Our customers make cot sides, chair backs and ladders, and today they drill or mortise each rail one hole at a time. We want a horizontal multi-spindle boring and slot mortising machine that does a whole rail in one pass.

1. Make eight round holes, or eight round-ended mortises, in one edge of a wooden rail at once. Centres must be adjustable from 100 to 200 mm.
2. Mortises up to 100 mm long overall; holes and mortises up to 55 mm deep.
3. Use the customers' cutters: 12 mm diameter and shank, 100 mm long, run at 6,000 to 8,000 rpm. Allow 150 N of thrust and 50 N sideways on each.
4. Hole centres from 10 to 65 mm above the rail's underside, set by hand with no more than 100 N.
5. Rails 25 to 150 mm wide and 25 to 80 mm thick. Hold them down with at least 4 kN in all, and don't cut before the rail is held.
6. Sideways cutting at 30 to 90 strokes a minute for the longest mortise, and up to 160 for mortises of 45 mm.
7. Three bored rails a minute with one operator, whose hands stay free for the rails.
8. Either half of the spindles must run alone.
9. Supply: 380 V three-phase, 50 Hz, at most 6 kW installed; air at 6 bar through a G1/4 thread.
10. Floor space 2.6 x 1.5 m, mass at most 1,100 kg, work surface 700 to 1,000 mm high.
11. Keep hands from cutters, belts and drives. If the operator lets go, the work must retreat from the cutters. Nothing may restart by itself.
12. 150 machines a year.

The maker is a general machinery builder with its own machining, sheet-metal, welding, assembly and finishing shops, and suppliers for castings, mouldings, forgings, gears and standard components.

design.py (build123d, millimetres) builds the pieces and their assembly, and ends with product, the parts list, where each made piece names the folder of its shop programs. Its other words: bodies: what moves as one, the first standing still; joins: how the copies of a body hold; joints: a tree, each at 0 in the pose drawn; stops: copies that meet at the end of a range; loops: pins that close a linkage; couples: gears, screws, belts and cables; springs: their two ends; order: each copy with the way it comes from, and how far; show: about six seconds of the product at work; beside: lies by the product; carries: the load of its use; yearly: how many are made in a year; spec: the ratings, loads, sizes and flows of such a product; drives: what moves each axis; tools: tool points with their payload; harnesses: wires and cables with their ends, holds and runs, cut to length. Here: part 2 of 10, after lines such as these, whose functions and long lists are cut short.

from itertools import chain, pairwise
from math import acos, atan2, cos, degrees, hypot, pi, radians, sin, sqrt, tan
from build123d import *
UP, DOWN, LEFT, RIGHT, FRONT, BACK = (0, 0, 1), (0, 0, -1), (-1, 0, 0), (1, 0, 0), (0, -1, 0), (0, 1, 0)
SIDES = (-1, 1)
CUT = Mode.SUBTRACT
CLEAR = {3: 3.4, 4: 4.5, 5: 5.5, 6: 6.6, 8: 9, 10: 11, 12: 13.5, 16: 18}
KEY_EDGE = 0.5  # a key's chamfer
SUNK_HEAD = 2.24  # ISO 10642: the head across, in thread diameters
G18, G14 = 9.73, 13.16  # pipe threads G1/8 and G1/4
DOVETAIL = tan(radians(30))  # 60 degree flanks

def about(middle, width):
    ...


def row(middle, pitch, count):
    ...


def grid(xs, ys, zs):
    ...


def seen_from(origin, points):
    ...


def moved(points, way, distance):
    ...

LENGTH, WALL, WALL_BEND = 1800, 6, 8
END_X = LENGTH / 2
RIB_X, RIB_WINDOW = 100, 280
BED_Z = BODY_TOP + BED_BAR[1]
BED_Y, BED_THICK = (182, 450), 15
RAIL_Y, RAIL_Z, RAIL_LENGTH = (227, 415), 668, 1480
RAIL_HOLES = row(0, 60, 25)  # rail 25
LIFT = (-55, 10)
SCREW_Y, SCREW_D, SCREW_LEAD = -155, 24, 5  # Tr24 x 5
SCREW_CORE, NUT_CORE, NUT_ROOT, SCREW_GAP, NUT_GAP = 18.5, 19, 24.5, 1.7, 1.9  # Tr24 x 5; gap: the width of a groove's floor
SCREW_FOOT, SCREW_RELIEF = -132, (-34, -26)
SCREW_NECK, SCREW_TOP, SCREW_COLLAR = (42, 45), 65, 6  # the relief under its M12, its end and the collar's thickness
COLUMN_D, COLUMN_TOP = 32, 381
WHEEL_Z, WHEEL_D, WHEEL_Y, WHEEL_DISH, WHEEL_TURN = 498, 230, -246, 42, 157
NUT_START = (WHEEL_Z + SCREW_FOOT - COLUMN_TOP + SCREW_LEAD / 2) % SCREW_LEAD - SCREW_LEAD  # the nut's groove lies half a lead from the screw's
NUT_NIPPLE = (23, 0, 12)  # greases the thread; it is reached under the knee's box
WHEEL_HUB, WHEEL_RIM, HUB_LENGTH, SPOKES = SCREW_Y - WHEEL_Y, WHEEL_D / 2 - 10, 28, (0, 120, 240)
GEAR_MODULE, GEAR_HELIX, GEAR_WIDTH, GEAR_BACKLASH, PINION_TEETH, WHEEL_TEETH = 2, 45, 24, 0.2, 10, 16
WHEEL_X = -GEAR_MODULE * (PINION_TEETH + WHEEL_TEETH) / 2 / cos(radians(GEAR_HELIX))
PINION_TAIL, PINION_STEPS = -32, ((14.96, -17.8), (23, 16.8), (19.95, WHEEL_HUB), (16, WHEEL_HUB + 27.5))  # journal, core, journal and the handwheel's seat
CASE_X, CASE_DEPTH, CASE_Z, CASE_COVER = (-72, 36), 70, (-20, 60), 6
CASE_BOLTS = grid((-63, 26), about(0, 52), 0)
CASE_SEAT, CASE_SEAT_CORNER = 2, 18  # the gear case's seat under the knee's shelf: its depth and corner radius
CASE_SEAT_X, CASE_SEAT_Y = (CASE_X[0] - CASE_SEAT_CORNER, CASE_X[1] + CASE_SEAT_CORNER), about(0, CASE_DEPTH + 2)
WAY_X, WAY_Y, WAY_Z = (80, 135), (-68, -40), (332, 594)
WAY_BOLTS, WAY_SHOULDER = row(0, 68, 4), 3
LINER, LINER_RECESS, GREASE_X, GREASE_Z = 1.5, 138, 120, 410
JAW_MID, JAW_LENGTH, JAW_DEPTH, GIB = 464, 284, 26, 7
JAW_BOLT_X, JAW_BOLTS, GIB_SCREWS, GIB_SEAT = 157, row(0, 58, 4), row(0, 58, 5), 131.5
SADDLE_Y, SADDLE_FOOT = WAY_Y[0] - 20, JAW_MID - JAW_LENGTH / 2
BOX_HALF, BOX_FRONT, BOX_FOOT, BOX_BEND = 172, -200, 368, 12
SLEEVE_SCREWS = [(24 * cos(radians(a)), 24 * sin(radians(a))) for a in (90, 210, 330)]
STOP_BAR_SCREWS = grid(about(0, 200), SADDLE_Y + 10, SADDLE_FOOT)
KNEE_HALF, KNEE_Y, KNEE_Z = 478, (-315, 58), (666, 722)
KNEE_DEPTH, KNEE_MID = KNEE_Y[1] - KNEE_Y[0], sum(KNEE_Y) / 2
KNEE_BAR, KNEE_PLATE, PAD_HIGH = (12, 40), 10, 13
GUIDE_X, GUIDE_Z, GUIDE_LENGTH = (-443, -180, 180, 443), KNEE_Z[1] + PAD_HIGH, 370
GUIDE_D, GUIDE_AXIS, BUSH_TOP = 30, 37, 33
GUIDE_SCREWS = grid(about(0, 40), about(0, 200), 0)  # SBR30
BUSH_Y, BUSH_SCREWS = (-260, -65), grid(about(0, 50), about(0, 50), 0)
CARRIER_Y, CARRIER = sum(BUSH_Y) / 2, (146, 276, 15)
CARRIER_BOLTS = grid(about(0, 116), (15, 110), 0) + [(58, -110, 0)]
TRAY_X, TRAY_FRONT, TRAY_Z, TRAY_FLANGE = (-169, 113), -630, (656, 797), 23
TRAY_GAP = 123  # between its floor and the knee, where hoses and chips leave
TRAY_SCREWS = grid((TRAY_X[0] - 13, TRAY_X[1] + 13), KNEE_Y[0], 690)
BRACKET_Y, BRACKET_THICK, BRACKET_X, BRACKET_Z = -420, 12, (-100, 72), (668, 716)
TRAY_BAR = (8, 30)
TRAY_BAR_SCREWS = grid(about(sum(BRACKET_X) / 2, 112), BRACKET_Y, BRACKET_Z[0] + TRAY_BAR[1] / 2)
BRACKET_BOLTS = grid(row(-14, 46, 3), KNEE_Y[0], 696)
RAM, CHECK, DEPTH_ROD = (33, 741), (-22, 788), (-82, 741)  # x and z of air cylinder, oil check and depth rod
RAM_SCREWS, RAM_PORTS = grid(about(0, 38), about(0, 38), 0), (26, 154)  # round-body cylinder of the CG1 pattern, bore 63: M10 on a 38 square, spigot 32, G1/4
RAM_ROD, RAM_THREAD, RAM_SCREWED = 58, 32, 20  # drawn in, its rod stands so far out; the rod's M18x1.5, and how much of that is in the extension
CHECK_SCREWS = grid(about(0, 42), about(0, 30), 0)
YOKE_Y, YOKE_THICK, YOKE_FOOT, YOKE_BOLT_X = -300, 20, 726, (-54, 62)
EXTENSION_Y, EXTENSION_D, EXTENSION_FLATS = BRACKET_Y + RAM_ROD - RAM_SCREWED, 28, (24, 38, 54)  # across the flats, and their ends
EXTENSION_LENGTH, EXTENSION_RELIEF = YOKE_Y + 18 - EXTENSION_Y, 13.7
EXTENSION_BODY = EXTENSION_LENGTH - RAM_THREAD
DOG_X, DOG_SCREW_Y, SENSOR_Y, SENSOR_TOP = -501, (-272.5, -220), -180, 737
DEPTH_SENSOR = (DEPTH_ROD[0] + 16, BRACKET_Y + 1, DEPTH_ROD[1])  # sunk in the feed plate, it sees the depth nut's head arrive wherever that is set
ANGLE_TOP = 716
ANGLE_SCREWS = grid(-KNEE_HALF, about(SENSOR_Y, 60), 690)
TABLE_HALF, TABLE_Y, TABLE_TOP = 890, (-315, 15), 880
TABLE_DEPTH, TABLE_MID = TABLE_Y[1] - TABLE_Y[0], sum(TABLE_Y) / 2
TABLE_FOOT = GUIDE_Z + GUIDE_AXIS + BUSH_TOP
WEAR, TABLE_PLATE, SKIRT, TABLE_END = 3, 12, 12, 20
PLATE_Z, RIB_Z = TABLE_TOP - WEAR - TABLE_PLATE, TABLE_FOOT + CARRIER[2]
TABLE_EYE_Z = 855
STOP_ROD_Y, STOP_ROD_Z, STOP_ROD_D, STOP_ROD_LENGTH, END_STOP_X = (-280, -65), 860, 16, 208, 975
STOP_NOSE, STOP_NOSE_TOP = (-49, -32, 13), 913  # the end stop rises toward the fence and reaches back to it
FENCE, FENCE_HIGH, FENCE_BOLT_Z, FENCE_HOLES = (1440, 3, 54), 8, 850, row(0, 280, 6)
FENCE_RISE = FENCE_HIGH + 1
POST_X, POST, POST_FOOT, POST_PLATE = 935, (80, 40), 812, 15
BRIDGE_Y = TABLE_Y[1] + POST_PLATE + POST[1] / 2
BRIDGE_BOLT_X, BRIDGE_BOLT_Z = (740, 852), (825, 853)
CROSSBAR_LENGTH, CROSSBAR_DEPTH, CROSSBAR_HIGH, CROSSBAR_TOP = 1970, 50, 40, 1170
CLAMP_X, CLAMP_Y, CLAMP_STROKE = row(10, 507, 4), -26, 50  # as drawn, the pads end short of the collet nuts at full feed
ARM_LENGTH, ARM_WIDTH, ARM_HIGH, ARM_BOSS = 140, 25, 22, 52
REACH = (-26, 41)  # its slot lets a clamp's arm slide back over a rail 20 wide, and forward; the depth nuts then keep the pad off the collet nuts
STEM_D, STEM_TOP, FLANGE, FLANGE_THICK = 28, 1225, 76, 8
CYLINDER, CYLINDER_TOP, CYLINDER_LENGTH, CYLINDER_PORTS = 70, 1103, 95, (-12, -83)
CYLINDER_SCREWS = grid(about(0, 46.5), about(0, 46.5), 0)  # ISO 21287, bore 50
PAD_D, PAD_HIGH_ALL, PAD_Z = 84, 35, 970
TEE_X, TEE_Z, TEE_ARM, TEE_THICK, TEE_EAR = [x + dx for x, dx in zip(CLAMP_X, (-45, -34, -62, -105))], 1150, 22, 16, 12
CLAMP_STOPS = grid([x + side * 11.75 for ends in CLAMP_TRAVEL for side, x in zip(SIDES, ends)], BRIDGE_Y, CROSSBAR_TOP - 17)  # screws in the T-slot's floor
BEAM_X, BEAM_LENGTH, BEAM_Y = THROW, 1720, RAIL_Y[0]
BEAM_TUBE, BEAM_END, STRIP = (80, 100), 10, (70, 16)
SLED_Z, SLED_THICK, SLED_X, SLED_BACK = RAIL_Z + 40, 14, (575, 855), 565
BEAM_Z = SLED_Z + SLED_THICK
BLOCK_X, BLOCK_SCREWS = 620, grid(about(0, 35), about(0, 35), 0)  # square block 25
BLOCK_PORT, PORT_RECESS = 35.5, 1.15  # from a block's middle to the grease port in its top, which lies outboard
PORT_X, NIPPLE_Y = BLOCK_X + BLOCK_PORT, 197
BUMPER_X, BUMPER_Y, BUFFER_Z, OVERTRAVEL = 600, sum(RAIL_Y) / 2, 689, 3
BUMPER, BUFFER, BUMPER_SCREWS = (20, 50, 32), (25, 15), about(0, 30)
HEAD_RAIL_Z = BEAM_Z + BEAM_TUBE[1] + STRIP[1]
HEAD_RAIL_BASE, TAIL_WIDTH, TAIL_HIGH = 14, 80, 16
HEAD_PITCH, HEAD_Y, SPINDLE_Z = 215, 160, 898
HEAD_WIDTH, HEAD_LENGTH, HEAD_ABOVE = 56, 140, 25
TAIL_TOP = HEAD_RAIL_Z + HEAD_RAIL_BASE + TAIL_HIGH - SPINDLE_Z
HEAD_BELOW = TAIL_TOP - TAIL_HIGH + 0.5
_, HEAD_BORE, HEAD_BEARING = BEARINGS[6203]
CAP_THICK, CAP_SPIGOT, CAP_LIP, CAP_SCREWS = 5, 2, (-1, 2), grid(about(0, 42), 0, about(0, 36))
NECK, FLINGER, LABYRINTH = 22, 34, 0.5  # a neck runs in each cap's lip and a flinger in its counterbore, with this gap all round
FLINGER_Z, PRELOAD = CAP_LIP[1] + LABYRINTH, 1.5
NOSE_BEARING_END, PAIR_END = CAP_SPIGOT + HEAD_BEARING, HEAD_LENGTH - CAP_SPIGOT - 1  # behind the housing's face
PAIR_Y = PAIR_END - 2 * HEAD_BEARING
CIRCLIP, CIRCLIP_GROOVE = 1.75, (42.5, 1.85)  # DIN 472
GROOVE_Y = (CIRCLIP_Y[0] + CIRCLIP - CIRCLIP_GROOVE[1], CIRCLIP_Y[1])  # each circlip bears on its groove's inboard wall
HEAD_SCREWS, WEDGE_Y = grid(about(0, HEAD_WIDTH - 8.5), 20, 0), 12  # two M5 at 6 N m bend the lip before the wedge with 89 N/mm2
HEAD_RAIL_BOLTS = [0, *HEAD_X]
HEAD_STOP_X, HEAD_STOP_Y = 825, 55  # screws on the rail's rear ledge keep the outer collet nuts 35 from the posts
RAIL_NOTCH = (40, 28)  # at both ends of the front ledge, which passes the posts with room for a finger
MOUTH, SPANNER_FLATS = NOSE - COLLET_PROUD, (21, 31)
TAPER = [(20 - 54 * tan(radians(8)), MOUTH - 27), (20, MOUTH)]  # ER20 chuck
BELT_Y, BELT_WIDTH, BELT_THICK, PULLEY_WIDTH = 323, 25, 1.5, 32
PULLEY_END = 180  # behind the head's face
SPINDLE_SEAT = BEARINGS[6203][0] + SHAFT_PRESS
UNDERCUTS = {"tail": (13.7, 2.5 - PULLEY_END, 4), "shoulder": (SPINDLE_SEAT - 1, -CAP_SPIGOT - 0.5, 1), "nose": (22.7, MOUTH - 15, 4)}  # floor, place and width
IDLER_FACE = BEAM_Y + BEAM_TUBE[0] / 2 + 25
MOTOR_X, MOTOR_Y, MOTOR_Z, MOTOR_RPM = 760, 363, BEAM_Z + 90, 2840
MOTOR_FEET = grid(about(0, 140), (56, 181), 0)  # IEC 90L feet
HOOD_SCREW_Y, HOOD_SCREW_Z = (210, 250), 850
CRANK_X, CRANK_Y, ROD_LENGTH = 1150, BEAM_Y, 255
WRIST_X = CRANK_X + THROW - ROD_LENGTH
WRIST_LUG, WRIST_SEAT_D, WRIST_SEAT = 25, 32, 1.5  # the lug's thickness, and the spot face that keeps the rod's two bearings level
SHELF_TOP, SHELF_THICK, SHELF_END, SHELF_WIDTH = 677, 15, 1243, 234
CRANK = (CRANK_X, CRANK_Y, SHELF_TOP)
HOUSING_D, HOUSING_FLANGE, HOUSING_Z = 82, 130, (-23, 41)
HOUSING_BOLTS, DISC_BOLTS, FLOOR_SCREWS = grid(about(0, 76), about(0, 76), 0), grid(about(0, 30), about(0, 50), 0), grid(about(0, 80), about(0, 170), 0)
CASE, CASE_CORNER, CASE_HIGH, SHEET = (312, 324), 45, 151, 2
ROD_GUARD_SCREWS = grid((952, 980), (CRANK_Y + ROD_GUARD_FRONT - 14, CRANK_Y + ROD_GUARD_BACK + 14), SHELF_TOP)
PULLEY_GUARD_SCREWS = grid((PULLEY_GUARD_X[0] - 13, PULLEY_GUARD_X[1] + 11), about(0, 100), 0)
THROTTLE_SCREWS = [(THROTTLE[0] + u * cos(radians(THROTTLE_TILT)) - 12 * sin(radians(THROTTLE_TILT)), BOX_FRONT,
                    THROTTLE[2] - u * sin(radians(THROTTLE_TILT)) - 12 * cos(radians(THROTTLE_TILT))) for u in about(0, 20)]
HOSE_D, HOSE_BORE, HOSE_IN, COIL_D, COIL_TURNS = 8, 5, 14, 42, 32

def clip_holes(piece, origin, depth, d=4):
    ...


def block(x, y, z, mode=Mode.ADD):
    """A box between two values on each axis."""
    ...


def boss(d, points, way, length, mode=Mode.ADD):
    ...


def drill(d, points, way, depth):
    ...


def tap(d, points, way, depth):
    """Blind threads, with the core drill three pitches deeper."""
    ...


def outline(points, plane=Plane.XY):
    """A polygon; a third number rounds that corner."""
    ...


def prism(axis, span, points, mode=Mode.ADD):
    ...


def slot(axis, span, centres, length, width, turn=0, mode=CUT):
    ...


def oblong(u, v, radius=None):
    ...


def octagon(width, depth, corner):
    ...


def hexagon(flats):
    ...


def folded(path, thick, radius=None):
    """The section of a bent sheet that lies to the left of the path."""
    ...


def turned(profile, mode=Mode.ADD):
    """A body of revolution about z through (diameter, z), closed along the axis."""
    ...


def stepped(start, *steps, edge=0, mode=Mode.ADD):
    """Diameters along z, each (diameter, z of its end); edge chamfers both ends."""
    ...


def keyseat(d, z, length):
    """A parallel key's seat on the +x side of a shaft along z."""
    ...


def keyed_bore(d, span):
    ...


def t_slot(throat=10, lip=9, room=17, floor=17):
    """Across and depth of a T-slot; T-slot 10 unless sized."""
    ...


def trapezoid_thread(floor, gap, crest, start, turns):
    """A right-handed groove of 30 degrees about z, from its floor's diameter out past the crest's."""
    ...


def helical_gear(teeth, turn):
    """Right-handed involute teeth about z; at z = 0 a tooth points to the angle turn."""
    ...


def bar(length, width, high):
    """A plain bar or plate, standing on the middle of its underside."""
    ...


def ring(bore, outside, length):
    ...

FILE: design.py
def make_crank_shelf():
    with BuildPart() as part:
        block((END_X - CRANK_X, SHELF_END - CRANK_X), about(0, SHELF_WIDTH), (-SHELF_THICK, 0))
        drill(HOUSING_D, [(0, 0, 0)], DOWN, SHELF_THICK)
        drill(10, HOUSING_BOLTS, DOWN, SHELF_THICK)
        drill(6, FLOOR_SCREWS + PULLEY_GUARD_SCREWS + seen_from(CRANK, ROD_GUARD_SCREWS), DOWN, SHELF_THICK)
    return part.part


# ================================================================ Lift

def make_lift_way():
    thick, inner, outer = WAY_Y[1] - WAY_Y[0], WAY_X[0] - RIB_X, WAY_X[1] - RIB_X
    with BuildPart() as part:
        prism("Z", about(0, WAY_Z[1] - WAY_Z[0]), [(inner, 0), (outer - 2 * DOVETAIL, 0), (outer - 2 * DOVETAIL, 2), (outer - thick * DOVETAIL, thick), (inner, thick)])
        drill(CLEAR[10], grid(0, 0, WAY_BOLTS), BACK, thick)
        drill(18, grid(0, 0, WAY_BOLTS), BACK, 11)
        slot("Y", (0, 1), [(GREASE_X - RIB_X, 0)], 240, 4, 90)  # grease groove
    return part.part


def make_way_liner():
    high = KNEE_Z[0] - SADDLE_FOOT - 20
    with BuildPart() as part:
        prism("Y", about(0, LINER), oblong([x - GREASE_X for x in WAY_X], (0, high), 2))
        drill(6, [(0, -LINER / 2, GREASE_Z - SADDLE_FOOT)], BACK, LINER)
    return part.part


def make_lift_jaw():
    inner, outer = WAY_X[1] + GIB + 0.5 - JAW_BOLT_X, BOX_HALF - JAW_BOLT_X
    with BuildPart() as part:
        prism("Z", about(0, JAW_LENGTH), [(inner, 0), (outer, 0), (outer, JAW_DEPTH), (inner - JAW_DEPTH * DOVETAIL, JAW_DEPTH)])
        drill(CLEAR[10], grid(0, 0, JAW_BOLTS), BACK, JAW_DEPTH)
        drill(8, grid(outer, JAW_DEPTH / 2, GIB_SCREWS), LEFT, 45)
    return part.part


def make_gib():
    face = WAY_X[1] + 0.04 - GIB_SEAT
    with BuildPart() as part:
        prism("Z", about(0, JAW_LENGTH - 2), [(face + dx - y * DOVETAIL, y) for dx, y in ((0, 0.5), (GIB, 0.5), (GIB, JAW_DEPTH), (0, JAW_DEPTH))])
        drill(8.2, grid(0, JAW_DEPTH / 2, GIB_SCREWS), RIGHT, 10)
    return part.part


def make_lift_stop():
    with BuildPart() as part:
        prism("Z", (-10, 0), oblong(about(0, 2 * BOX_HALF - 20), (-10, 30), 3))
        drill(CLEAR[8], [(x, 0, 0) for x, _, _ in STOP_BAR_SCREWS], DOWN, 10)
    return part.part


def lift_nut_blank():
    top = WHEEL_Z + CASE_Z[0] - CASE_COVER + LIFT[0] - COLUMN_TOP
    with BuildPart() as part:
        stepped(-16, (46, top), edge=1)
        stepped(-16, (COLUMN_D + 0.2, 0), (NUT_CORE, top), edge=0.5, mode=CUT)
    return part.part


def make_lift_nut():
    with BuildPart() as part:
        add(lift_nut_blank())
        trapezoid_thread(NUT_ROOT, NUT_GAP, NUT_CORE - 1, NUT_START, 9)
        drill(6, [(-23, 0, -8)], RIGHT, 46)
        tap(6, [NUT_NIPPLE], LEFT, 8)
        drill(5, [NUT_NIPPLE], LEFT, 16)
    return part.part


def lift_screw_blank():
    with BuildPart() as part:  # thread, relief, collar, the seat of wheel and bush, relief and M12 for the lock nut
        stepped(SCREW_FOOT, (SCREW_D, SCREW_RELIEF[0]), (18, SCREW_RELIEF[1]), (SCREW_D, -GEAR_WIDTH / 2), (17, SCREW_NECK[0]), (9.5, SCREW_NECK[1]), (12, SCREW_TOP), edge=1)
    return part.part


def make_lift_screw():
    with BuildPart() as part:
        add(lift_screw_blank())
        trapezoid_thread(SCREW_CORE, SCREW_GAP, SCREW_D + 1, SCREW_FOOT - SCREW_LEAD, 21)
        keyseat(17, 0, 20)
    return part.part


def make_screw_collar():
    return ring(12.1, 28, SCREW_COLLAR)  # draws the knee down where its ways drag


def make_lift_wheel():
    with BuildPart() as part:
        add(helical_gear(WHEEL_TEETH, 180 / WHEEL_TEETH))
        keyed_bore(17, about(0, GEAR_WIDTH))
    return part.part


def pinion_shaft():
    stepped(PINION_TAIL, *PINION_STEPS, edge=0.5)


def make_lift_pinion():
    with BuildPart() as part:
        pinion_shaft()
        add(helical_gear(PINION_TEETH, -WHEEL_TURN))
        keyseat(16, WHEEL_HUB + 14, 20)
        tap(6, [(0, 0, PINION_STEPS[-1][1])], DOWN, 14)
    return part.part


def make_gear_case():
    with BuildPart() as part:
        block(CASE_X, about(0, CASE_DEPTH), CASE_Z)
        stepped(CASE_Z[0], (52, 17), (30, 21), (22, SCREW_NECK[0] - 0.2), (30, CASE_Z[1]), mode=CUT)  # wheel, thrust bearing 51103, bush, nut
        drill(34, [(WHEEL_X, -CASE_DEPTH / 2, 0)], BACK, CASE_DEPTH / 2 + 18)
        drill(21, [(WHEEL_X, 0, 0)], BACK, CASE_DEPTH / 2)
        drill(CLEAR[8], moved(CASE_BOLTS, UP, CASE_Z[0]), UP, CASE_Z[1] - CASE_Z[0])
        drill(6, [(CASE_X[1], 0, 0)], LEFT, 12)  # for the grease nipple
    return part.part


def make_gear_cover():
    with BuildPart() as part:
        block(CASE_X, about(0, CASE_DEPTH), (-CASE_COVER, 0))
        drill(SCREW_D + 0.6, [(0, 0, 0)], DOWN, CASE_COVER)
        drill(CLEAR[8], CASE_BOLTS, DOWN, CASE_COVER)
    return part.part


def make_pinion_sleeve():
    inner, outer = BOX_FRONT - SCREW_Y + 17, BOX_FRONT - WHEEL_Y - 0.5
    with BuildPart() as part:
        stepped(inner, (33.96, 0), (60, 6), (34, outer), edge=0.5)
        stepped(inner, (20, outer), edge=0.5, mode=CUT)
        drill(CLEAR[5], [(u, v, 0) for u, v in SLEEVE_SCREWS], UP, 6)
    return part.part


def wheel_casting(stock=0):
    """Rim, hub and spokes, with stock on the hub's faces."""
    rim = [(-10, 0), (-9.5, -10, 8), (9.5, -10, 8), (10, 0), (9.5, 10, 8), (-9.5, 10, 8)]  # drafted from the parting
    revolve(outline([(WHEEL_RIM + u, WHEEL_DISH + v, *radius) for u, v, *radius in rim], Plane(Rot(0, 0, 60) * Plane.XZ.location)), Axis.Z)
    hollow = Solid.revolve(outline([(0, -15), (18.5, -15), (18, 0), (18.5, 15), (0, 15)], Plane.XZ).face(), 360, Axis.Z)
    with Locations(*[Rot(0, 0, spoke + a) * Pos(WHEEL_RIM - 26, 0, WHEEL_DISH) * Rot(0, 0, 180) for spoke in SPOKES for a in row(60, 15, 6)]):
        add(hollow, mode=CUT)  # finger hollows, drafted both ways
    turned([(44, -stock), (46, HUB_LENGTH / 2), (42, HUB_LENGTH + stock)])
    for angle in SPOKES:  # dished spokes of oval section
        loft([outline(oblong(about(0, wide), about(0, thick), 0.45 * thick), Plane(Rot(0, 0, angle) * Plane((r, 0, z), BACK, RIGHT).location))
              for r, z, wide, thick in ((11, HUB_LENGTH / 2, 36, 14), (WHEEL_RIM - 2, WHEEL_DISH - 1, 24, 10))], ruled=True)
    with Locations((WHEEL_RIM, 0, WHEEL_DISH + 7)):
        Cone(8.5, 8, 10)  # the handle's boss


def make_handwheel():
    with BuildPart() as part:
        wheel_casting()
        tap(8, [(WHEEL_RIM, 0, WHEEL_DISH + 12)], DOWN, 14)
        keyed_bore(16, (0, HUB_LENGTH))
    return part.part


def make_wheel_handle():
    with BuildPart() as part:
        turned([(8, -12), (8, 0), (15, 0), (15, 8), (23, 50, 60), (21, 72, 6)])
        drill(8, [(0, 0, 72)], DOWN, 4)
    return part.part


def make_handle_stud_head():
    with BuildPart() as part:
        turned([(8, -4), (8, 0.5, 1)])
        prism("Z", (-2.5, 0.5), hexagon(4), CUT)
    return part.part


def make_lock_lever():
    with BuildPart() as part:
        turned([(7, 0), (8, 0.5), (8, 50), (13, 50), (13, 56), (19, 56), (18, 76, 3)])
        prism("Y", about(0, 9), [(0, 62), (60, 70, 2), (60, 77, 2), (0, 73)])
    return part.part


# ================================================================ Knee and feed

def make_knee_saddle():
    origin = (0, WAY_Y[0], SADDLE_FOOT)
    with BuildPart() as part:
        block(about(0, 2 * BOX_HALF), (SADDLE_Y - WAY_Y[0], 0), (0, KNEE_Z[0] - SADDLE_FOOT))
        drill(10, grid(about(0, 2 * JAW_BOLT_X), 0, [JAW_LENGTH / 2 + z for z in JAW_BOLTS]), FRONT, WAY_Y[0] - SADDLE_Y)
        tap(8, seen_from(origin, STOP_BAR_SCREWS), UP, 18)
        block(about(0, 2 * LINER_RECESS), (-LINER, 0), (0, KNEE_Z[0] - SADDLE_FOOT), CUT)
        drill(6, grid(about(0, 2 * GREASE_X), 0, GREASE_Z - SADDLE_FOOT), FRONT, WAY_Y[0] - SADDLE_Y)  # for the ways' grease nipples
    return part.part


def make_knee_box():
    depth = SADDLE_Y - BOX_FRONT
    with BuildPart() as part:
        prism("Z", (0, KNEE_Z[0] - BOX_FOOT), folded([(-BOX_HALF, depth), (-BOX_HALF, 0), (BOX_HALF, 0), (BOX_HALF, depth)], WALL, BOX_BEND))
        drill(35, [(WHEEL_X, 0, WHEEL_Z - BOX_FOOT)], BACK, WALL)
        drill(5, [(WHEEL_X + u, 0, WHEEL_Z - BOX_FOOT + v) for u, v in SLEEVE_SCREWS], BACK, WALL)
        drill(4, seen_from((0, BOX_FRONT, BOX_FOOT), THROTTLE_SCREWS), BACK, WALL)
    return part.part


def make_knee_shelf():
    half, front, back = BOX_HALF - WALL, BOX_FRONT + WALL - SCREW_Y, SADDLE_Y - SCREW_Y
    with BuildPart() as part:
        prism("Z", (0, 15), [(-half, back), (-half, front, BOX_BEND), (half, front, BOX_BEND), (half, back)])
        prism("Z", (0, CASE_SEAT), oblong(CASE_SEAT_X, CASE_SEAT_Y, CASE_SEAT_CORNER), CUT)
        drill(32, [(0, 0, 0)], UP, 15)
        drill(8, CASE_BOLTS, UP, 15)
    return part.part


def make_knee_floor():
    with BuildPart() as part:
        block(about(0, 2 * KNEE_HALF), about(0, KNEE_DEPTH), (0, WALL))
        drill(10, grid(row(0, 320, 3), 100, 0), UP, WALL)  # vents
        clip_holes("Knee floor", (0, KNEE_MID, KNEE_Z[0]), WALL)
    return part.part


def make_knee_top():
    with BuildPart() as part:
        block(about(0, 2 * KNEE_HALF), about(0, KNEE_DEPTH), (0, KNEE_PLATE))
        drill(10, grid(about(0, 2 * RIB_X), 20, 0), UP, KNEE_PLATE)  # for eye bolts
    return part.part


def make_knee_front():
    origin = (0, KNEE_Y[0], KNEE_Z[0] + WALL)
    with BuildPart() as part:
        block(about(0, 2 * KNEE_HALF), (0, KNEE_BAR[0]), (0, KNEE_BAR[1]))
        drill(6, seen_from(origin, TRAY_SCREWS), BACK, KNEE_BAR[0])
        drill(10, seen_from(origin, BRACKET_BOLTS), BACK, KNEE_BAR[0])
    return part.part


def make_knee_back():
    return bar(2 * KNEE_HALF, *KNEE_BAR)


def make_knee_rib():
    return bar(KNEE_BAR[0], KNEE_DEPTH - 2 * KNEE_BAR[0], KNEE_BAR[1])


def make_knee_left_rib():
    with BuildPart() as part:
        add(make_knee_rib())
        drill(6, seen_from((KNEE_BAR[0] / 2 - KNEE_HALF, KNEE_MID, KNEE_Z[0] + WALL), ANGLE_SCREWS), RIGHT, KNEE_BAR[0])
    return part.part


def make_guide_pad():
    with BuildPart() as part:
        block(about(0, 70), about(0, KNEE_DEPTH), (0, PAD_HIGH))
        drill(6, GUIDE_SCREWS, UP, PAD_HIGH)
    return part.part


def make_round_guide():
    half = [(30, 0), (30, 7), (13, 7), (5, 19), (5, 24)]
    with BuildPart() as part:
        prism("Y", about(0, GUIDE_LENGTH), [(9, 0), *half, *[(-u, v) for u, v in half[::-1]], (-9, 0), (0, 12, 4)])
        boss(GUIDE_D, [(0, -GUIDE_LENGTH / 2, GUIDE_AXIS)], BACK, GUIDE_LENGTH)
        drill(CLEAR[6], GUIDE_SCREWS, UP, 7)
    return part.part


def make_guide_block():
    with BuildPart() as part:
        prism("Y", about(0, 70), [(-35, BUSH_TOP), (-35, 22), (-33, 20), (-33, -17), (33, -17), (33, 20), (35, 22), (35, BUSH_TOP)])
        drill(41, [(0, -35, 0)], BACK, 70)  # inside the retaining rings
        drill(45, [(0, -34, 0)], BACK, 68)
        boss(4, [(0, 0, 20)], UP, 3)  # the dog that keeps the bushing's gap over the shaft's support
        drill(8, moved(BUSH_SCREWS, UP, BUSH_TOP), DOWN, 14)
    return part.part


def make_ball_bushing():
    with BuildPart() as part:
        boss(45, [(0, -34, 0)], BACK, 68)
        drill(GUIDE_D + 0.04, [(0, -34, 0)], BACK, 68)
        drill(4, [(0, 0, 20)], UP, 3)
        prism("Y", about(0, 68), [(0, 0), (-21, -25), (21, -25)], CUT)
    return part.part


def make_carrier():
    with BuildPart() as part:
        prism("Z", (0, CARRIER[2]), oblong(about(0, CARRIER[0]), about(0, CARRIER[1]), 4))
        for y in BUSH_Y:
            drill(CLEAR[8], moved(BUSH_SCREWS, BACK, y - CARRIER_Y), UP, CARRIER[2])
        drill(CLEAR[10], CARRIER_BOLTS, UP, CARRIER[2])
        drill(6, grid(DOG_X - GUIDE_X[0], [y - CARRIER_Y for y in DOG_SCREW_Y], 0), UP, CARRIER[2])
    return part.part


def make_feed_foot():
    with BuildPart() as part:
        block(BRACKET_X, (-BRACKET_THICK, 0), (0, BRACKET_Z[1] - BRACKET_Z[0]))
        drill(CLEAR[10], seen_from((0, KNEE_Y[0], BRACKET_Z[0]), BRACKET_BOLTS), FRONT, BRACKET_THICK)
    return part.part


def make_feed_web():
    return bar(10, KNEE_Y[0] - BRACKET_Y - 2 * BRACKET_THICK, 40)


def make_feed_plate():
    ram, check, rod = ((x, 0, z - BRACKET_Z[0]) for x, z in (RAM, CHECK, DEPTH_ROD))
    with BuildPart() as part:
        prism("Y", (0, BRACKET_THICK), [(BRACKET_X[0], 0), (BRACKET_X[1], 0), (BRACKET_X[1], ram[2] + 39, 38), (check[0] + 30, ram[2] + 39, 6), (check[0] + 30, check[2] + 24, 6),
                                        (check[0] - 30, check[2] + 24, 6), (check[0] - 30, rod[2] + 18, 6), (BRACKET_X[0], rod[2] + 18, 17)])
        for centre, d, screws, size in ((ram, 32.5, RAM_SCREWS, 10), (check, 22.5, CHECK_SCREWS, 5)):
            drill(d, [centre], BACK, BRACKET_THICK)
            drill(CLEAR[size], [(centre[0] + u, 0, centre[2] + v) for u, v, _ in screws], BACK, BRACKET_THICK)
        drill(12.5, [rod], BACK, BRACKET_THICK)
        drill(12, [(DEPTH_SENSOR[0], 0, rod[2])], BACK, BRACKET_THICK)  # M12x1
        drill(CLEAR[8], seen_from((0, BRACKET_Y, BRACKET_Z[0]), TRAY_BAR_SCREWS), BACK, BRACKET_THICK)
    return part.part


def make_feed_cylinder():
    with BuildPart() as part:
        turned([(32, -2), (32, 0), (70, 0, 1), (70, 170, 3)])
        stepped(-2, (20.1, 40), (63, 140), mode=CUT)
        drill(10, RAM_SCREWS, UP, 16)
        for z, inward in zip(RAM_PORTS, (UP, DOWN)):  # G1/4 ports on spot faces, each drilled through to its end of the bore
            drill(21, [(33, 0, z)], RIGHT, 3)
            drill(G14, [(33, 0, z)], LEFT, 9)
            drill(6, [(33, 0, z)], LEFT, 16)
            drill(HOSE_BORE, [(21, 0, z)], inward, 14)
    return part.part


def make_feed_piston():
    with BuildPart() as part:
        stepped(-RAM_ROD, (18, RAM_THREAD - RAM_ROD), (20, 120), (62.9, 140))  # rod end M18x1.5
    return part.part


def make_rod_extension():
    flats, *ends = EXTENSION_FLATS
    with BuildPart() as part:  # M18x1.5 on the feed cylinder's rod, M16x1.5 in the yoke
        stepped(0, (EXTENSION_D, EXTENSION_BODY), (EXTENSION_RELIEF, EXTENSION_BODY + 3), (16, EXTENSION_LENGTH), edge=1)
        stepped(0, (18, RAM_SCREWED + 3), (16.5, RAM_SCREWED + 7.5), mode=CUT)
        for side in SIDES:
            block((side * flats / 2, side * EXTENSION_D), about(0, EXTENSION_D), ends, CUT)
    return part.part


def make_oil_check():
    with BuildPart() as part:
        stepped(-2, (22, 0), (44, 165))
        for z in ((0, 26), (139, 165)):
            prism("Z", z, octagon(56, 44, 4))
        boss(6, CHECK_SCREWS, UP, 165)  # tie rods and their nuts
        boss(10, moved(CHECK_SCREWS, UP, 165), UP, 5)
        boss(28, [(0, 0, 165)], UP, 6)
        block(about(0, 26), (20, 62), (4, 26))  # the compensator, its neck and level pin
        boss(37, [(0, 50, 22)], UP, 18)
        boss(33, [(0, 50, 40)], UP, 96)
        boss(6, [(0, 50, 136)], UP, 26)
        boss(12, [(-16, 22, 152)], BACK, 10)  # the throttle
        boss(18, [(-16, 32, 152)], BACK, 8)
        stepped(-2, (14.1, 28), (36, 126), mode=CUT)
        drill(5, CHECK_SCREWS, UP, 12)
    return part.part


def make_check_piston():
    tip = BRACKET_Y - YOKE_Y
    with BuildPart() as part:
        stepped(tip - 18, (12, tip + 12), (14, 110), (35.9, 124))
    return part.part


def make_feed_yoke():
    high = RIB_Z - YOKE_FOOT
    with BuildPart() as part:
        block((BRACKET_X[0], 76), (0, YOKE_THICK), (0, high))
        for (x, z), d in ((RAM, 16), (CHECK, 12), (DEPTH_ROD, 10)):
            drill(d, [(x, 0, z - YOKE_FOOT)], BACK, YOKE_THICK)
        drill(CLEAR[10], grid(YOKE_BOLT_X, YOKE_THICK / 2, 0), UP, high)
        drill(17, grid(YOKE_BOLT_X, YOKE_THICK / 2, 0), UP, 12)
    return part.part


def make_tray():
    (left, right), front, high = TRAY_X, TRAY_FRONT + SHEET - KNEE_Y[0], TRAY_Z[1] - TRAY_Z[0]
    with BuildPart() as part:
        prism("Y", (front, -TRAY_GAP), folded([(left, high), (left, 0), (right, 0), (right, high)], SHEET))
        prism("Z", (0, high), folded([(left - TRAY_FLANGE, -SHEET), (left, -SHEET), (left, -TRAY_GAP)], SHEET))
        prism("Z", (0, high), folded([(right, -TRAY_GAP), (right, -SHEET), (right + TRAY_FLANGE, -SHEET)], SHEET))
        block(TRAY_X, (-TRAY_GAP, SHEET - TRAY_GAP), (0, 2.5 * SHEET), CUT)  # bend reliefs
        drill(CLEAR[6], seen_from((0, KNEE_Y[0], TRAY_Z[0]), TRAY_SCREWS), FRONT, SHEET)
    return part.part


def make_tray_front():
    (left, right), high = TRAY_X, TRAY_Z[1] - TRAY_Z[0]
    with BuildPart() as part:
        prism("Y", (0, SHEET), [(left, high), (left, 0, 2 * SHEET), (right, 0, 2 * SHEET), (right, high)])
    return part.part


def make_tray_bar():
    with BuildPart() as part:  # takes a weight on the tray's front into the feed plate
        block((TRAY_X[0] + SHEET, TRAY_X[1] - SHEET), (-TRAY_BAR[0], 0), (0, TRAY_BAR[1]))
        drill(8, seen_from((0, BRACKET_Y, BRACKET_Z[0]), TRAY_BAR_SCREWS), FRONT, TRAY_BAR[0])
    return part.part


def make_sensor_angle():
    x = DOG_X + KNEE_HALF
    with BuildPart() as part:
        prism("Y", about(0, 90), folded([(0, -40), (0, 0), (-40, 0)], 4))
        drill(CLEAR[6], seen_from((-KNEE_HALF, SENSOR_Y, ANGLE_TOP), ANGLE_SCREWS), LEFT, 4)
        drill(12.5, [(x, 0, 0)], DOWN, 4)  # sensor bracket M12
    return part.part


def make_switch_dog():
    nose, low = SENSOR_Y - DOG_SCREW_Y[0], SENSOR_TOP + 2 - TABLE_FOOT
    with BuildPart() as part:
        prism("X", about(0, 15), [(-20, 0), (-20, low + 14), (nose - 2, low + 14), (nose - 2, low), (nose + 12, low), (nose + 12, 0)])  # off its sensor long before the work meets the cutters
        drill(CLEAR[6], grid(0, [y - DOG_SCREW_Y[0] for y in DOG_SCREW_Y], 0), DOWN, -low)
    return part.part


def make_sensor():
    with BuildPart() as part:
        stepped(-50, (10, -42), (12, 0))
    return part.part


# ================================================================ Table, bridge and clamps

def make_table_plate():
    return bar(2 * (TABLE_HALF - TABLE_END), TABLE_DEPTH, TABLE_PLATE)


def make_wear_sheet():
    return bar(2 * TABLE_HALF, TABLE_DEPTH, WEAR)


def make_front_skirt():
    return bar(2 * (TABLE_HALF - TABLE_END), SKIRT, PLATE_Z - TABLE_FOOT)


def make_rear_skirt():
    with BuildPart() as part:
        add(make_front_skirt())
        drill(10, grid([s * x for s in SIDES for x in BRIDGE_BOLT_X], SKIRT / 2, [z - TABLE_FOOT for z in BRIDGE_BOLT_Z]), FRONT, SKIRT)
        drill(8, grid(FENCE_HOLES, SKIRT / 2, FENCE_BOLT_Z - TABLE_FOOT), FRONT, SKIRT)
    return part.part


def make_left_table_end():
    with BuildPart() as part:
        add(bar(TABLE_END, TABLE_DEPTH, TABLE_TOP - WEAR - TABLE_FOOT))
        drill(12, [(-TABLE_END / 2, 0, TABLE_EYE_Z - TABLE_FOOT)], RIGHT, TABLE_END)  # for a swivel hoist ring
    return part.part


def make_right_table_end():
    with BuildPart() as part:
        add(make_left_table_end())
        tap(10, grid(TABLE_END / 2, [y - TABLE_MID for y in STOP_ROD_Y], STOP_ROD_Z - TABLE_FOOT), LEFT, TABLE_END)
    return part.part


def make_table_rib():
    with BuildPart() as part:
        block(about(0, 25), about(0, TABLE_DEPTH - 2 * SKIRT), (0, PLATE_Z - RIB_Z))
        tap(10, grid(0, sorted({y + CARRIER_Y - TABLE_MID for _, y, _ in CARRIER_BOLTS}), 0), UP, 20)
    return part.part


def make_yoke_pad():
    with BuildPart() as part:
        block(about(0, 170), about(0, 25), (0, PLATE_Z - RIB_Z))
        tap(10, grid(YOKE_BOLT_X, 0, 0), UP, 24)
    return part.part


def make_box_hanger():
    with BuildPart() as part:  # carries the button box
        block(about(0, SKIRT), about(0, 70), (0, PLATE_Z - TABLE_FOOT))
        tap(6, grid(0, about(0, 40), 0), UP, 14)
    return part.part


def make_stop_rod():
    with BuildPart() as part:
        stepped(-16, (10, -3), (7.7, 0), (STOP_ROD_D - 0.05, STOP_ROD_LENGTH), edge=1)
        drill(5, [(-STOP_ROD_D / 2, 0, STOP_ROD_LENGTH - 8)], RIGHT, STOP_ROD_D)  # for the tommy bar that tightens it
    return part.part


def make_end_stop():
    span, middle = STOP_ROD_Y[1] - STOP_ROD_Y[0], sum(STOP_ROD_Y) / 2
    front, (ramp, crest, tip), top = -span / 2 - 16, [y - middle for y in STOP_NOSE], STOP_NOSE_TOP - STOP_ROD_Z
    with BuildPart() as part:
        prism("X", (0, 12), [(front, -16, 4), (tip, -16, 4), (tip, top, 4), (crest, top, 4), (ramp, 26, 4), (front, 26, 4)])
        drill(STOP_ROD_D + 0.1, grid(0, about(0, span), 0), RIGHT, 12)
        drill(6, [(6, span / 2, 0)], UP, 26)
    return part.part


def make_fence():
    (width, thick, high), top = FENCE, TABLE_TOP + FENCE_HIGH - FENCE_RISE - FENCE_BOLT_Z
    with BuildPart() as part:  # raised, it locates the rail's rear edge
        prism("Y", (0, thick), oblong(about(0, width), (top - high, top), 3))
        slot("Y", (0, thick), [(x, -FENCE_RISE / 2) for x in FENCE_HOLES], FENCE_RISE + 8, CLEAR[8], 90)
    return part.part


def make_post():
    high = CROSSBAR_TOP - CROSSBAR_HIGH - POST_FOOT
    with BuildPart() as part:
        prism("Z", (0, high), oblong(about(0, POST[0]), about(0, POST[1]), 6))
        prism("Z", (0, high), oblong(about(0, POST[0] - 8), about(0, POST[1] - 8), 2), CUT)
        clip_holes("Post", (POST_X, BRIDGE_Y, POST_FOOT), 4)
    return part.part


def make_post_foot():
    middle, tip, side = sum(BRIDGE_BOLT_Z) / 2, BRIDGE_BOLT_X[0] - 18 - POST_X, POST[0] / 2
    half, top = middle - POST_FOOT, TABLE_TOP + FENCE_HIGH - middle
    with BuildPart() as part:
        prism("Y", (0, POST_PLATE), [(tip, -half, 3), (side, -half, 3), (side, top, 3), (-side, top, 3), (-side, half, 8), (tip, half, 3)])
        drill(CLEAR[10], grid([x - POST_X for x in BRIDGE_BOLT_X], 0, [z - middle for z in BRIDGE_BOLT_Z]), BACK, POST_PLATE)
    return part.part

def make_crossbar():
    with BuildPart() as part:
        block(about(0, CROSSBAR_LENGTH), about(0, CROSSBAR_DEPTH), (-CROSSBAR_HIGH, 0))
        chamfer(part.edges().filter_by(Axis.Y), 3)
        prism("X", about(0, CROSSBAR_LENGTH), t_slot(), CUT)  # T-slot 10
        tap(5, seen_from((0, BRIDGE_Y, CROSSBAR_TOP), CLAMP_STOPS), DOWN, 14)
        tap(4, grid(TEE_X, CROSSBAR_DEPTH / 2, TEE_Z - TEE_EAR - CROSSBAR_TOP), FRONT, 11)
        clip_holes("Crossbar", (0, BRIDGE_Y, CROSSBAR_TOP), 10)
    return part.part


def make_clamp_arm():
    with BuildPart() as part:
        with BuildSketch() as plan:
            Circle(ARM_BOSS / 2)
            Rectangle(ARM_WIDTH, ARM_LENGTH, align=(Align.CENTER, Align.MIN))
            fillet(plan.vertices().filter_by_position(Axis.Y, 10, ARM_BOSS / 2), 7)
        extrude(amount=ARM_HIGH)
        stepped(0, (STEM_D, ARM_HIGH), edge=0.5, mode=CUT)
        slot("Z", (0, ARM_HIGH), [(0, BRIDGE_Y - CLAMP_Y + sum(REACH) / 2)], REACH[1] - REACH[0] + 8, CLEAR[8], 90)
        drill(10, [(0, 0, ARM_HIGH / 2)], FRONT, ARM_BOSS)
    return part.part


def make_clamp_stem():
    with BuildPart() as part:
        stepped(2, (19.9, FLANGE_THICK), (STEM_D - 0.06, STEM_TOP - CYLINDER_TOP), edge=1)
    return part.part


def make_clamp_flange():
    with BuildPart() as part:
        prism("Z", (0, FLANGE_THICK), oblong(about(0, FLANGE), about(0, FLANGE), 4))
        drill(20, [(0, 0, 0)], UP, FLANGE_THICK)
        drill(CLEAR[8], CYLINDER_SCREWS, UP, FLANGE_THICK)
    return part.part


def make_clamp_cylinder():
    with BuildPart() as part:
        prism("Z", (-CYLINDER_LENGTH, 0), oblong(about(0, CYLINDER), about(0, CYLINDER), 9))
        for offset in about(0, 36):  # sensor grooves
            for side in SIDES:
                block(about(offset, 5), about(side * CYLINDER / 2, 8), (-CYLINDER_LENGTH, 0), CUT)
            block(about(CYLINDER / 2, 8), about(offset, 5), (-CYLINDER_LENGTH, 0), CUT)
        stepped(-CYLINDER_LENGTH, (16.1, -30 - CLAMP_STROKE), (50, -15), mode=CUT)
        drill(8, CYLINDER_SCREWS, DOWN, 16)
        drill(G18, grid(-CYLINDER / 2, 0, CYLINDER_PORTS), RIGHT, 8)
        for z, inward in zip(CYLINDER_PORTS, (DOWN, UP)):  # from each port to its end of the bore
            drill(HOSE_BORE, [(-CYLINDER / 2, 0, z)], RIGHT, 17)
            drill(4, [(-21, 0, z)], inward, 3)
    return part.part


def make_clamp_piston():
    shoulder = PAD_Z + PAD_HIGH_ALL - CYLINDER_TOP
    with BuildPart() as part:
        stepped(shoulder - 22, (12, shoulder), (16, -30), (49.9, -15))  # rod end M12x1.25
    return part.part


def pad_core(mode=Mode.ADD):
    stepped(5, (30, 9), (20, PAD_HIGH_ALL), mode=mode)


def pad_body():
    turned([(PAD_D - 2, 0, 3), (PAD_D, 14, 3), (50, 27, 5), (46, PAD_HIGH_ALL, 2)])


def make_pad_insert():
    with BuildPart() as part:  # takes the piston rod's M12x1.25
        pad_core()
        drill(12, [(0, 0, PAD_HIGH_ALL)], DOWN, 23)
        drill(10.8, [(0, 0, PAD_HIGH_ALL)], DOWN, 27.5)
    return part.part


def make_clamp_pad():
    with BuildPart() as part:
        pad_body()
        pad_core(CUT)
    return part.part


# ================================================================ Spindle beam

def rail_section(play=0):
    half = [(11.5 + play, 0), (11.5 + play, 7), (7.5 + play, 11), (7.5 + play, 13 - play), (11.5 + play, 17 - play), (11.5 + play, 20 + play), (9.5 + play, 22 + play)]
    return half + [(-u, v) for u, v in half[::-1]]


def make_profile_rail():
    with BuildPart() as part:  # rail 25
        prism("X", about(0, RAIL_LENGTH), rail_section())
        drill(7, grid(RAIL_HOLES, 0, 0), UP, 22)
        drill(11, grid(RAIL_HOLES, 0, 13), UP, 9)
    return part.part


def make_rail_block():
    with BuildPart() as part:  # square block 25
        block(about(0, 58), about(0, 48), (5.5, 40))
        block(about(0, 84), about(0, 46), (6, 38))  # end caps with wipers
        boss(11, [(BLOCK_PORT, 0, 38)], UP, 2)  # the grease port, with its O-ring's recess
        drill(7.2, [(BLOCK_PORT, 0, 40)], DOWN, PORT_RECESS)
        drill(2, [(BLOCK_PORT, 0, 40)], DOWN, 20)
        prism("X", about(0, 84), rail_section(0.02), CUT)
        drill(6, moved(BLOCK_SCREWS, UP, 40), DOWN, 8)
    return part.part


def key_holes(depth):
    """A key reaches the front blocks' screws through these."""
    for side in SIDES:
        drill(13, moved(BLOCK_SCREWS, RIGHT, side * BLOCK_X), UP, depth)


def make_beam_tube():
    span = about(0, BEAM_LENGTH - 2 * BEAM_END)
    with BuildPart() as part:
        prism("X", span, oblong(about(0, BEAM_TUBE[0]), (0, BEAM_TUBE[1]), 8))
        prism("X", span, oblong(about(0, BEAM_TUBE[0] - 8), (4, BEAM_TUBE[1] - 4), 4), CUT)
        key_holes(BEAM_TUBE[1])
    return part.part


def make_beam_strip():
    with BuildPart() as part:
        block(about(0, BEAM_LENGTH - 2 * BEAM_END), about(0, STRIP[0]), (0, STRIP[1]))
        drill(10, grid(HEAD_RAIL_BOLTS, HEAD_Y + HEAD_LENGTH / 2 - BEAM_Y, 0), UP, STRIP[1])
        key_holes(STRIP[1])
    return part.part


def make_beam_end():
    with BuildPart() as part:
        prism("X", about(0, BEAM_END), oblong(about(0, BEAM_TUBE[0]), (0, BEAM_TUBE[1]), 8))
    return part.part


def make_wrist_lug():
    root = BEAM_X + BEAM_LENGTH / 2 - WRIST_X
    with BuildPart() as part:
        prism("Z", (WRIST_SEAT - WRIST_LUG, WRIST_SEAT), [(root, -30), (22, -22, 15), (22, 22, 15), (root, 30)])
        drill(WRIST_SEAT_D, [(0, 0, 0)], UP, WRIST_SEAT)
        drill(12, [(0, 0, 0)], DOWN, WRIST_LUG)
    return part.part


def sled():
    port, front = PORT_X - MOTOR_X, BEAM_Y - BEAM_TUBE[0] / 2 - MOTOR_Y
    with BuildPart() as part:  # rides on two blocks and carries a motor
        prism("Z", about(0, SLED_THICK), oblong([x - MOTOR_X for x in SLED_X], (front, SLED_BACK - MOTOR_Y), 8))
        for y in RAIL_Y:
            drill(CLEAR[6], [(BLOCK_X - MOTOR_X + u, y - MOTOR_Y + v, -SLED_THICK / 2) for u, v, _ in BLOCK_SCREWS], UP, SLED_THICK)
        drill(8, moved(MOTOR_FEET, DOWN, SLED_THICK / 2), UP, SLED_THICK)  # IEC 90L base
        drill(CLEAR[8], grid(BUMPER_X - MOTOR_X, [BUMPER_Y - MOTOR_Y + y for y in BUMPER_SCREWS], -SLED_THICK / 2), UP, SLED_THICK)
        drill(12, [(0, IDLER_FACE + 8 - MOTOR_Y, -SLED_THICK / 2)], UP, SLED_THICK)  # for an eye bolt
        drill(3, grid(port, [y - MOTOR_Y for y in RAIL_Y], -SLED_THICK / 2), UP, SLED_THICK / 2)  # grease ways: the rear block's from above, the front one's from a notch
        drill(6, [(port, RAIL_Y[1] - MOTOR_Y, SLED_THICK / 2)], DOWN, 6)
        drill(5, [(port, RAIL_Y[1] - MOTOR_Y, SLED_THICK / 2)], DOWN, 9)
        slot("Z", about(0, SLED_THICK), [(port, front - 1)], 36, 2 * (NIPPLE_Y - MOTOR_Y - front + 1))
        drill(6, [(port, NIPPLE_Y - MOTOR_Y, 0)], BACK, 8)
        drill(5, [(port, NIPPLE_Y - MOTOR_Y, 0)], BACK, RAIL_Y[0] - NIPPLE_Y + 4)
    return part.part


def make_beam_sled():
    with BuildPart() as part:
        add(sled())
        clip_holes("Beam sled", (BEAM_X + MOTOR_X, MOTOR_Y, SLED_Z + SLED_THICK / 2), SLED_THICK)
    return part.part


def make_left_beam_sled():
    with BuildPart() as part:
        mirror(sled(), Plane.YZ)
        clip_holes("Left beam sled", (BEAM_X - MOTOR_X, MOTOR_Y, SLED_Z + SLED_THICK / 2), SLED_THICK)
    return part.part


def make_belt_pan():
    back, low = BED_Y[1] + 6 - BELT_Y, BED_Z + 5 - BEAM_Z
    with BuildPart() as part:  # closes the belts' room from below and keeps chips and fingers from the rear rail
        prism("X", about(0, 2 * SLED_X[0]), folded([(back, low), (back, 0), (BEAM_Y + 22 - BELT_Y, 0)], SHEET))
        slot("Z", (-SHEET, 0), [(x, -10) for x in row(0, 50, 19)], 60, 8, 90)  # chips drop out between the rails
    return part.part


def make_beam_bumper():
    with BuildPart() as part:  # meets its buffer before a block can leave the rail
        add(bar(*BUMPER))
        tap(8, grid(0, BUMPER_SCREWS, BUMPER[2]), DOWN, 16)
    return part.part


def make_buffer_block():
    with BuildPart() as part:
        add(bar(*BUMPER))
        drill(CLEAR[8], grid(0, BUMPER_SCREWS, 0), UP, BUMPER[2])
        drill(6, [(BUMPER[0] / 2, 0, BUFFER_Z - BED_Z - BED_THICK)], LEFT, BUMPER[0])
    return part.part


def make_buffer():
    with BuildPart() as part:
        turned([(6, -15), (6, 0), (BUFFER[0], 0), (*BUFFER, 3)])
    return part.part


def make_idler_rail():
    with BuildPart() as part:
        block(about(0, 1400), (-25, 0), about(0, 40))
        prism("X", about(0, 1400), [(v, u) for u, v in t_slot()], CUT)  # T-slot 10
    return part.part


def make_tension_lug():
    with BuildPart() as part:
        block(about(0, 10), (0, 16), about(0, 40))
        drill(8.5, [(-5, 8, 0)], RIGHT, 10)
    return part.part


def make_head_rail():
    top, neck = HEAD_RAIL_BASE + TAIL_HIGH, TAIL_WIDTH / 2 - TAIL_HIGH * DOVETAIL
    half = [(HEAD_LENGTH / 2, 0), (HEAD_LENGTH / 2, HEAD_RAIL_BASE), (neck, HEAD_RAIL_BASE), (TAIL_WIDTH / 2 - DOVETAIL, top - 1), (TAIL_WIDTH / 2 - DOVETAIL, top)]
    with BuildPart() as part:
        prism("X", about(0, BEAM_LENGTH), half + [(-u, v) for u, v in half[::-1]])
        drill(CLEAR[10], grid(HEAD_RAIL_BOLTS, 0, 0), UP, top)
        drill(18, grid(HEAD_RAIL_BOLTS, 0, top), DOWN, 12)
        drill(6, grid(about(0, 2 * HEAD_STOP_X), HEAD_STOP_Y, 0), UP, HEAD_RAIL_BASE)
        for side in SIDES:
            block(about(side * BEAM_LENGTH / 2, 2 * RAIL_NOTCH[0]), about(-HEAD_LENGTH / 2, 2 * RAIL_NOTCH[1]), (0, top), CUT)
            tap(6, grid(side * BEAM_LENGTH / 2, [y - HEAD_Y - HEAD_LENGTH / 2 for y in HOOD_SCREW_Y], HOOD_SCREW_Z - HEAD_RAIL_Z), (-side, 0, 0), 12)
    return part.part


def make_head_housing():
    heel = (HEAD_LENGTH + TAIL_WIDTH) / 2
    with BuildPart() as part:
        block(about(0, HEAD_WIDTH), (0, HEAD_LENGTH), (HEAD_BELOW, HEAD_ABOVE))
        prism("X", about(0, HEAD_WIDTH), [(WEDGE_Y, HEAD_BELOW), (WEDGE_Y, TAIL_TOP), (heel, TAIL_TOP), (heel - (TAIL_TOP - HEAD_BELOW) * DOVETAIL, HEAD_BELOW)], CUT)
        drill(HEAD_BORE, [(0, 0, 0)], BACK, HEAD_LENGTH)  # housing seats 6203, with a circlip behind each
        drill(CIRCLIP_GROOVE[0], grid(0, GROOVE_Y, 0), BACK, CIRCLIP_GROOVE[1])
        tap(4, CAP_SCREWS, BACK, 9)
        tap(4, moved(CAP_SCREWS, BACK, HEAD_LENGTH), FRONT, 9)
        drill(CLEAR[5], moved(HEAD_SCREWS, UP, HEAD_ABOVE), DOWN, HEAD_ABOVE - TAIL_TOP)
    return part.part


def make_bearing_cap():
    with BuildPart() as part:
        block(about(0, HEAD_WIDTH), (-CAP_THICK, 0), (HEAD_BELOW, HEAD_ABOVE))
        boss(HEAD_BORE - 0.1, [(0, 0, 0)], BACK, CAP_SPIGOT)
        drill(NECK + 2 * LABYRINTH, [(0, CAP_SPIGOT, 0)], FRONT, CAP_SPIGOT + CAP_THICK)
        for out, way in zip(CAP_LIP, (BACK, FRONT)):
            drill(FLINGER + 2 * LABYRINTH, [(0, -out, 0)], way, CAP_THICK)
        with Locations(*[Plane(p, z_dir=FRONT).location for p in moved(CAP_SCREWS, FRONT, CAP_THICK)]):
            CounterSinkHole(CLEAR[4] / 2, SUNK_HEAD * 4 / 2, CAP_THICK, 90)
    return part.part


def make_spindle_locknut():
    with BuildPart() as part:  # slotted, with a nylon locking ring
        turned([(22, 0), (27, 1), (27, 6), (23, 6), (22, 8.5)])
        with Locations((0, 0, 3)), PolarLocations(13.5, 4):
            Box(3.6, 4, 6, mode=CUT)
        drill(16, [(0, 0, 0)], UP, 8.5)
    return part.part


def make_head_wedge():
    toe, high = (HEAD_LENGTH - TAIL_WIDTH) / 2 + (TAIL_TOP - HEAD_BELOW) * DOVETAIL, 13
    with BuildPart() as part:  # two screws draw it up under the dovetail
        prism("X", about(0, HEAD_WIDTH), [(WEDGE_Y, 0), (toe - DOVETAIL, 0), (toe - DOVETAIL, 1), (toe - high * DOVETAIL, high), (WEDGE_Y, high)])
        drill(5, HEAD_SCREWS, UP, high)
    return part.part


def make_spindle():
    tail, waist, seat, collar = -PULLEY_END - 10, (2 - PAIR_Y, -NOSE_BEARING_END - 2), SPINDLE_SEAT, SPANNER_FLATS[0] - 1
    with BuildPart() as part:
        # Locknut thread M16x1.5, pulley and shaft seats 6203, flinger collar, spanner neck, ER20 chuck with M25x1.5
        turned([(14, tail), (16, tail + 1), (16, UNDERCUTS["tail"][1]), (seat, UNDERCUTS["tail"][1]), (seat, -CAP_SPIGOT), (NECK, -CAP_SPIGOT), (NECK, FLINGER_Z, 1),
                (FLINGER - 1, FLINGER_Z), (FLINGER, FLINGER_Z + 0.5), (FLINGER, collar - 0.5), (FLINGER - 1, collar), (25, collar, 0.8), (25, MOUTH - 1), (23, MOUTH)])
        for floor, z, width in UNDERCUTS.values():  # round, behind both threads and at the front bearing's shoulder
            with Locations((0, 0, z)):
                Torus((floor + width) / 2, width / 2, mode=CUT)
        revolve(outline([(seat / 2, waist[0]), (8, waist[0] + 2), (8, waist[1] - 2), (seat / 2, waist[1])], Plane.XZ), Axis.Z, mode=CUT)  # relieved between the seats
        turned(TAPER, CUT)
        drill(12.5, [(0, 0, MOUTH)], DOWN, 32)  # room for the cutter's shank and the grinding wheel
        for side in SIDES:
            prism("Y", about(0, 30), oblong((side * 11, side * 15), SPANNER_FLATS, 1), CUT)
        keyseat(17, HEAD_Y - BELT_Y + 2, 20)
        fillet(part.faces().filter_by(Axis.X).sort_by(Axis.Z)[0].edges(), KEY_EDGE)
    return part.part


def make_spindle_spacer():
    return ring(17.1, NECK, PAIR_Y - NOSE_BEARING_END)


def crown(d, start):
    """The rim of a crowned pulley for the flat belt."""
    return [(d - 0.6, start), (d, start + 10), (d, start + PULLEY_WIDTH - 10), (d - 0.6, start + PULLEY_WIDTH)]
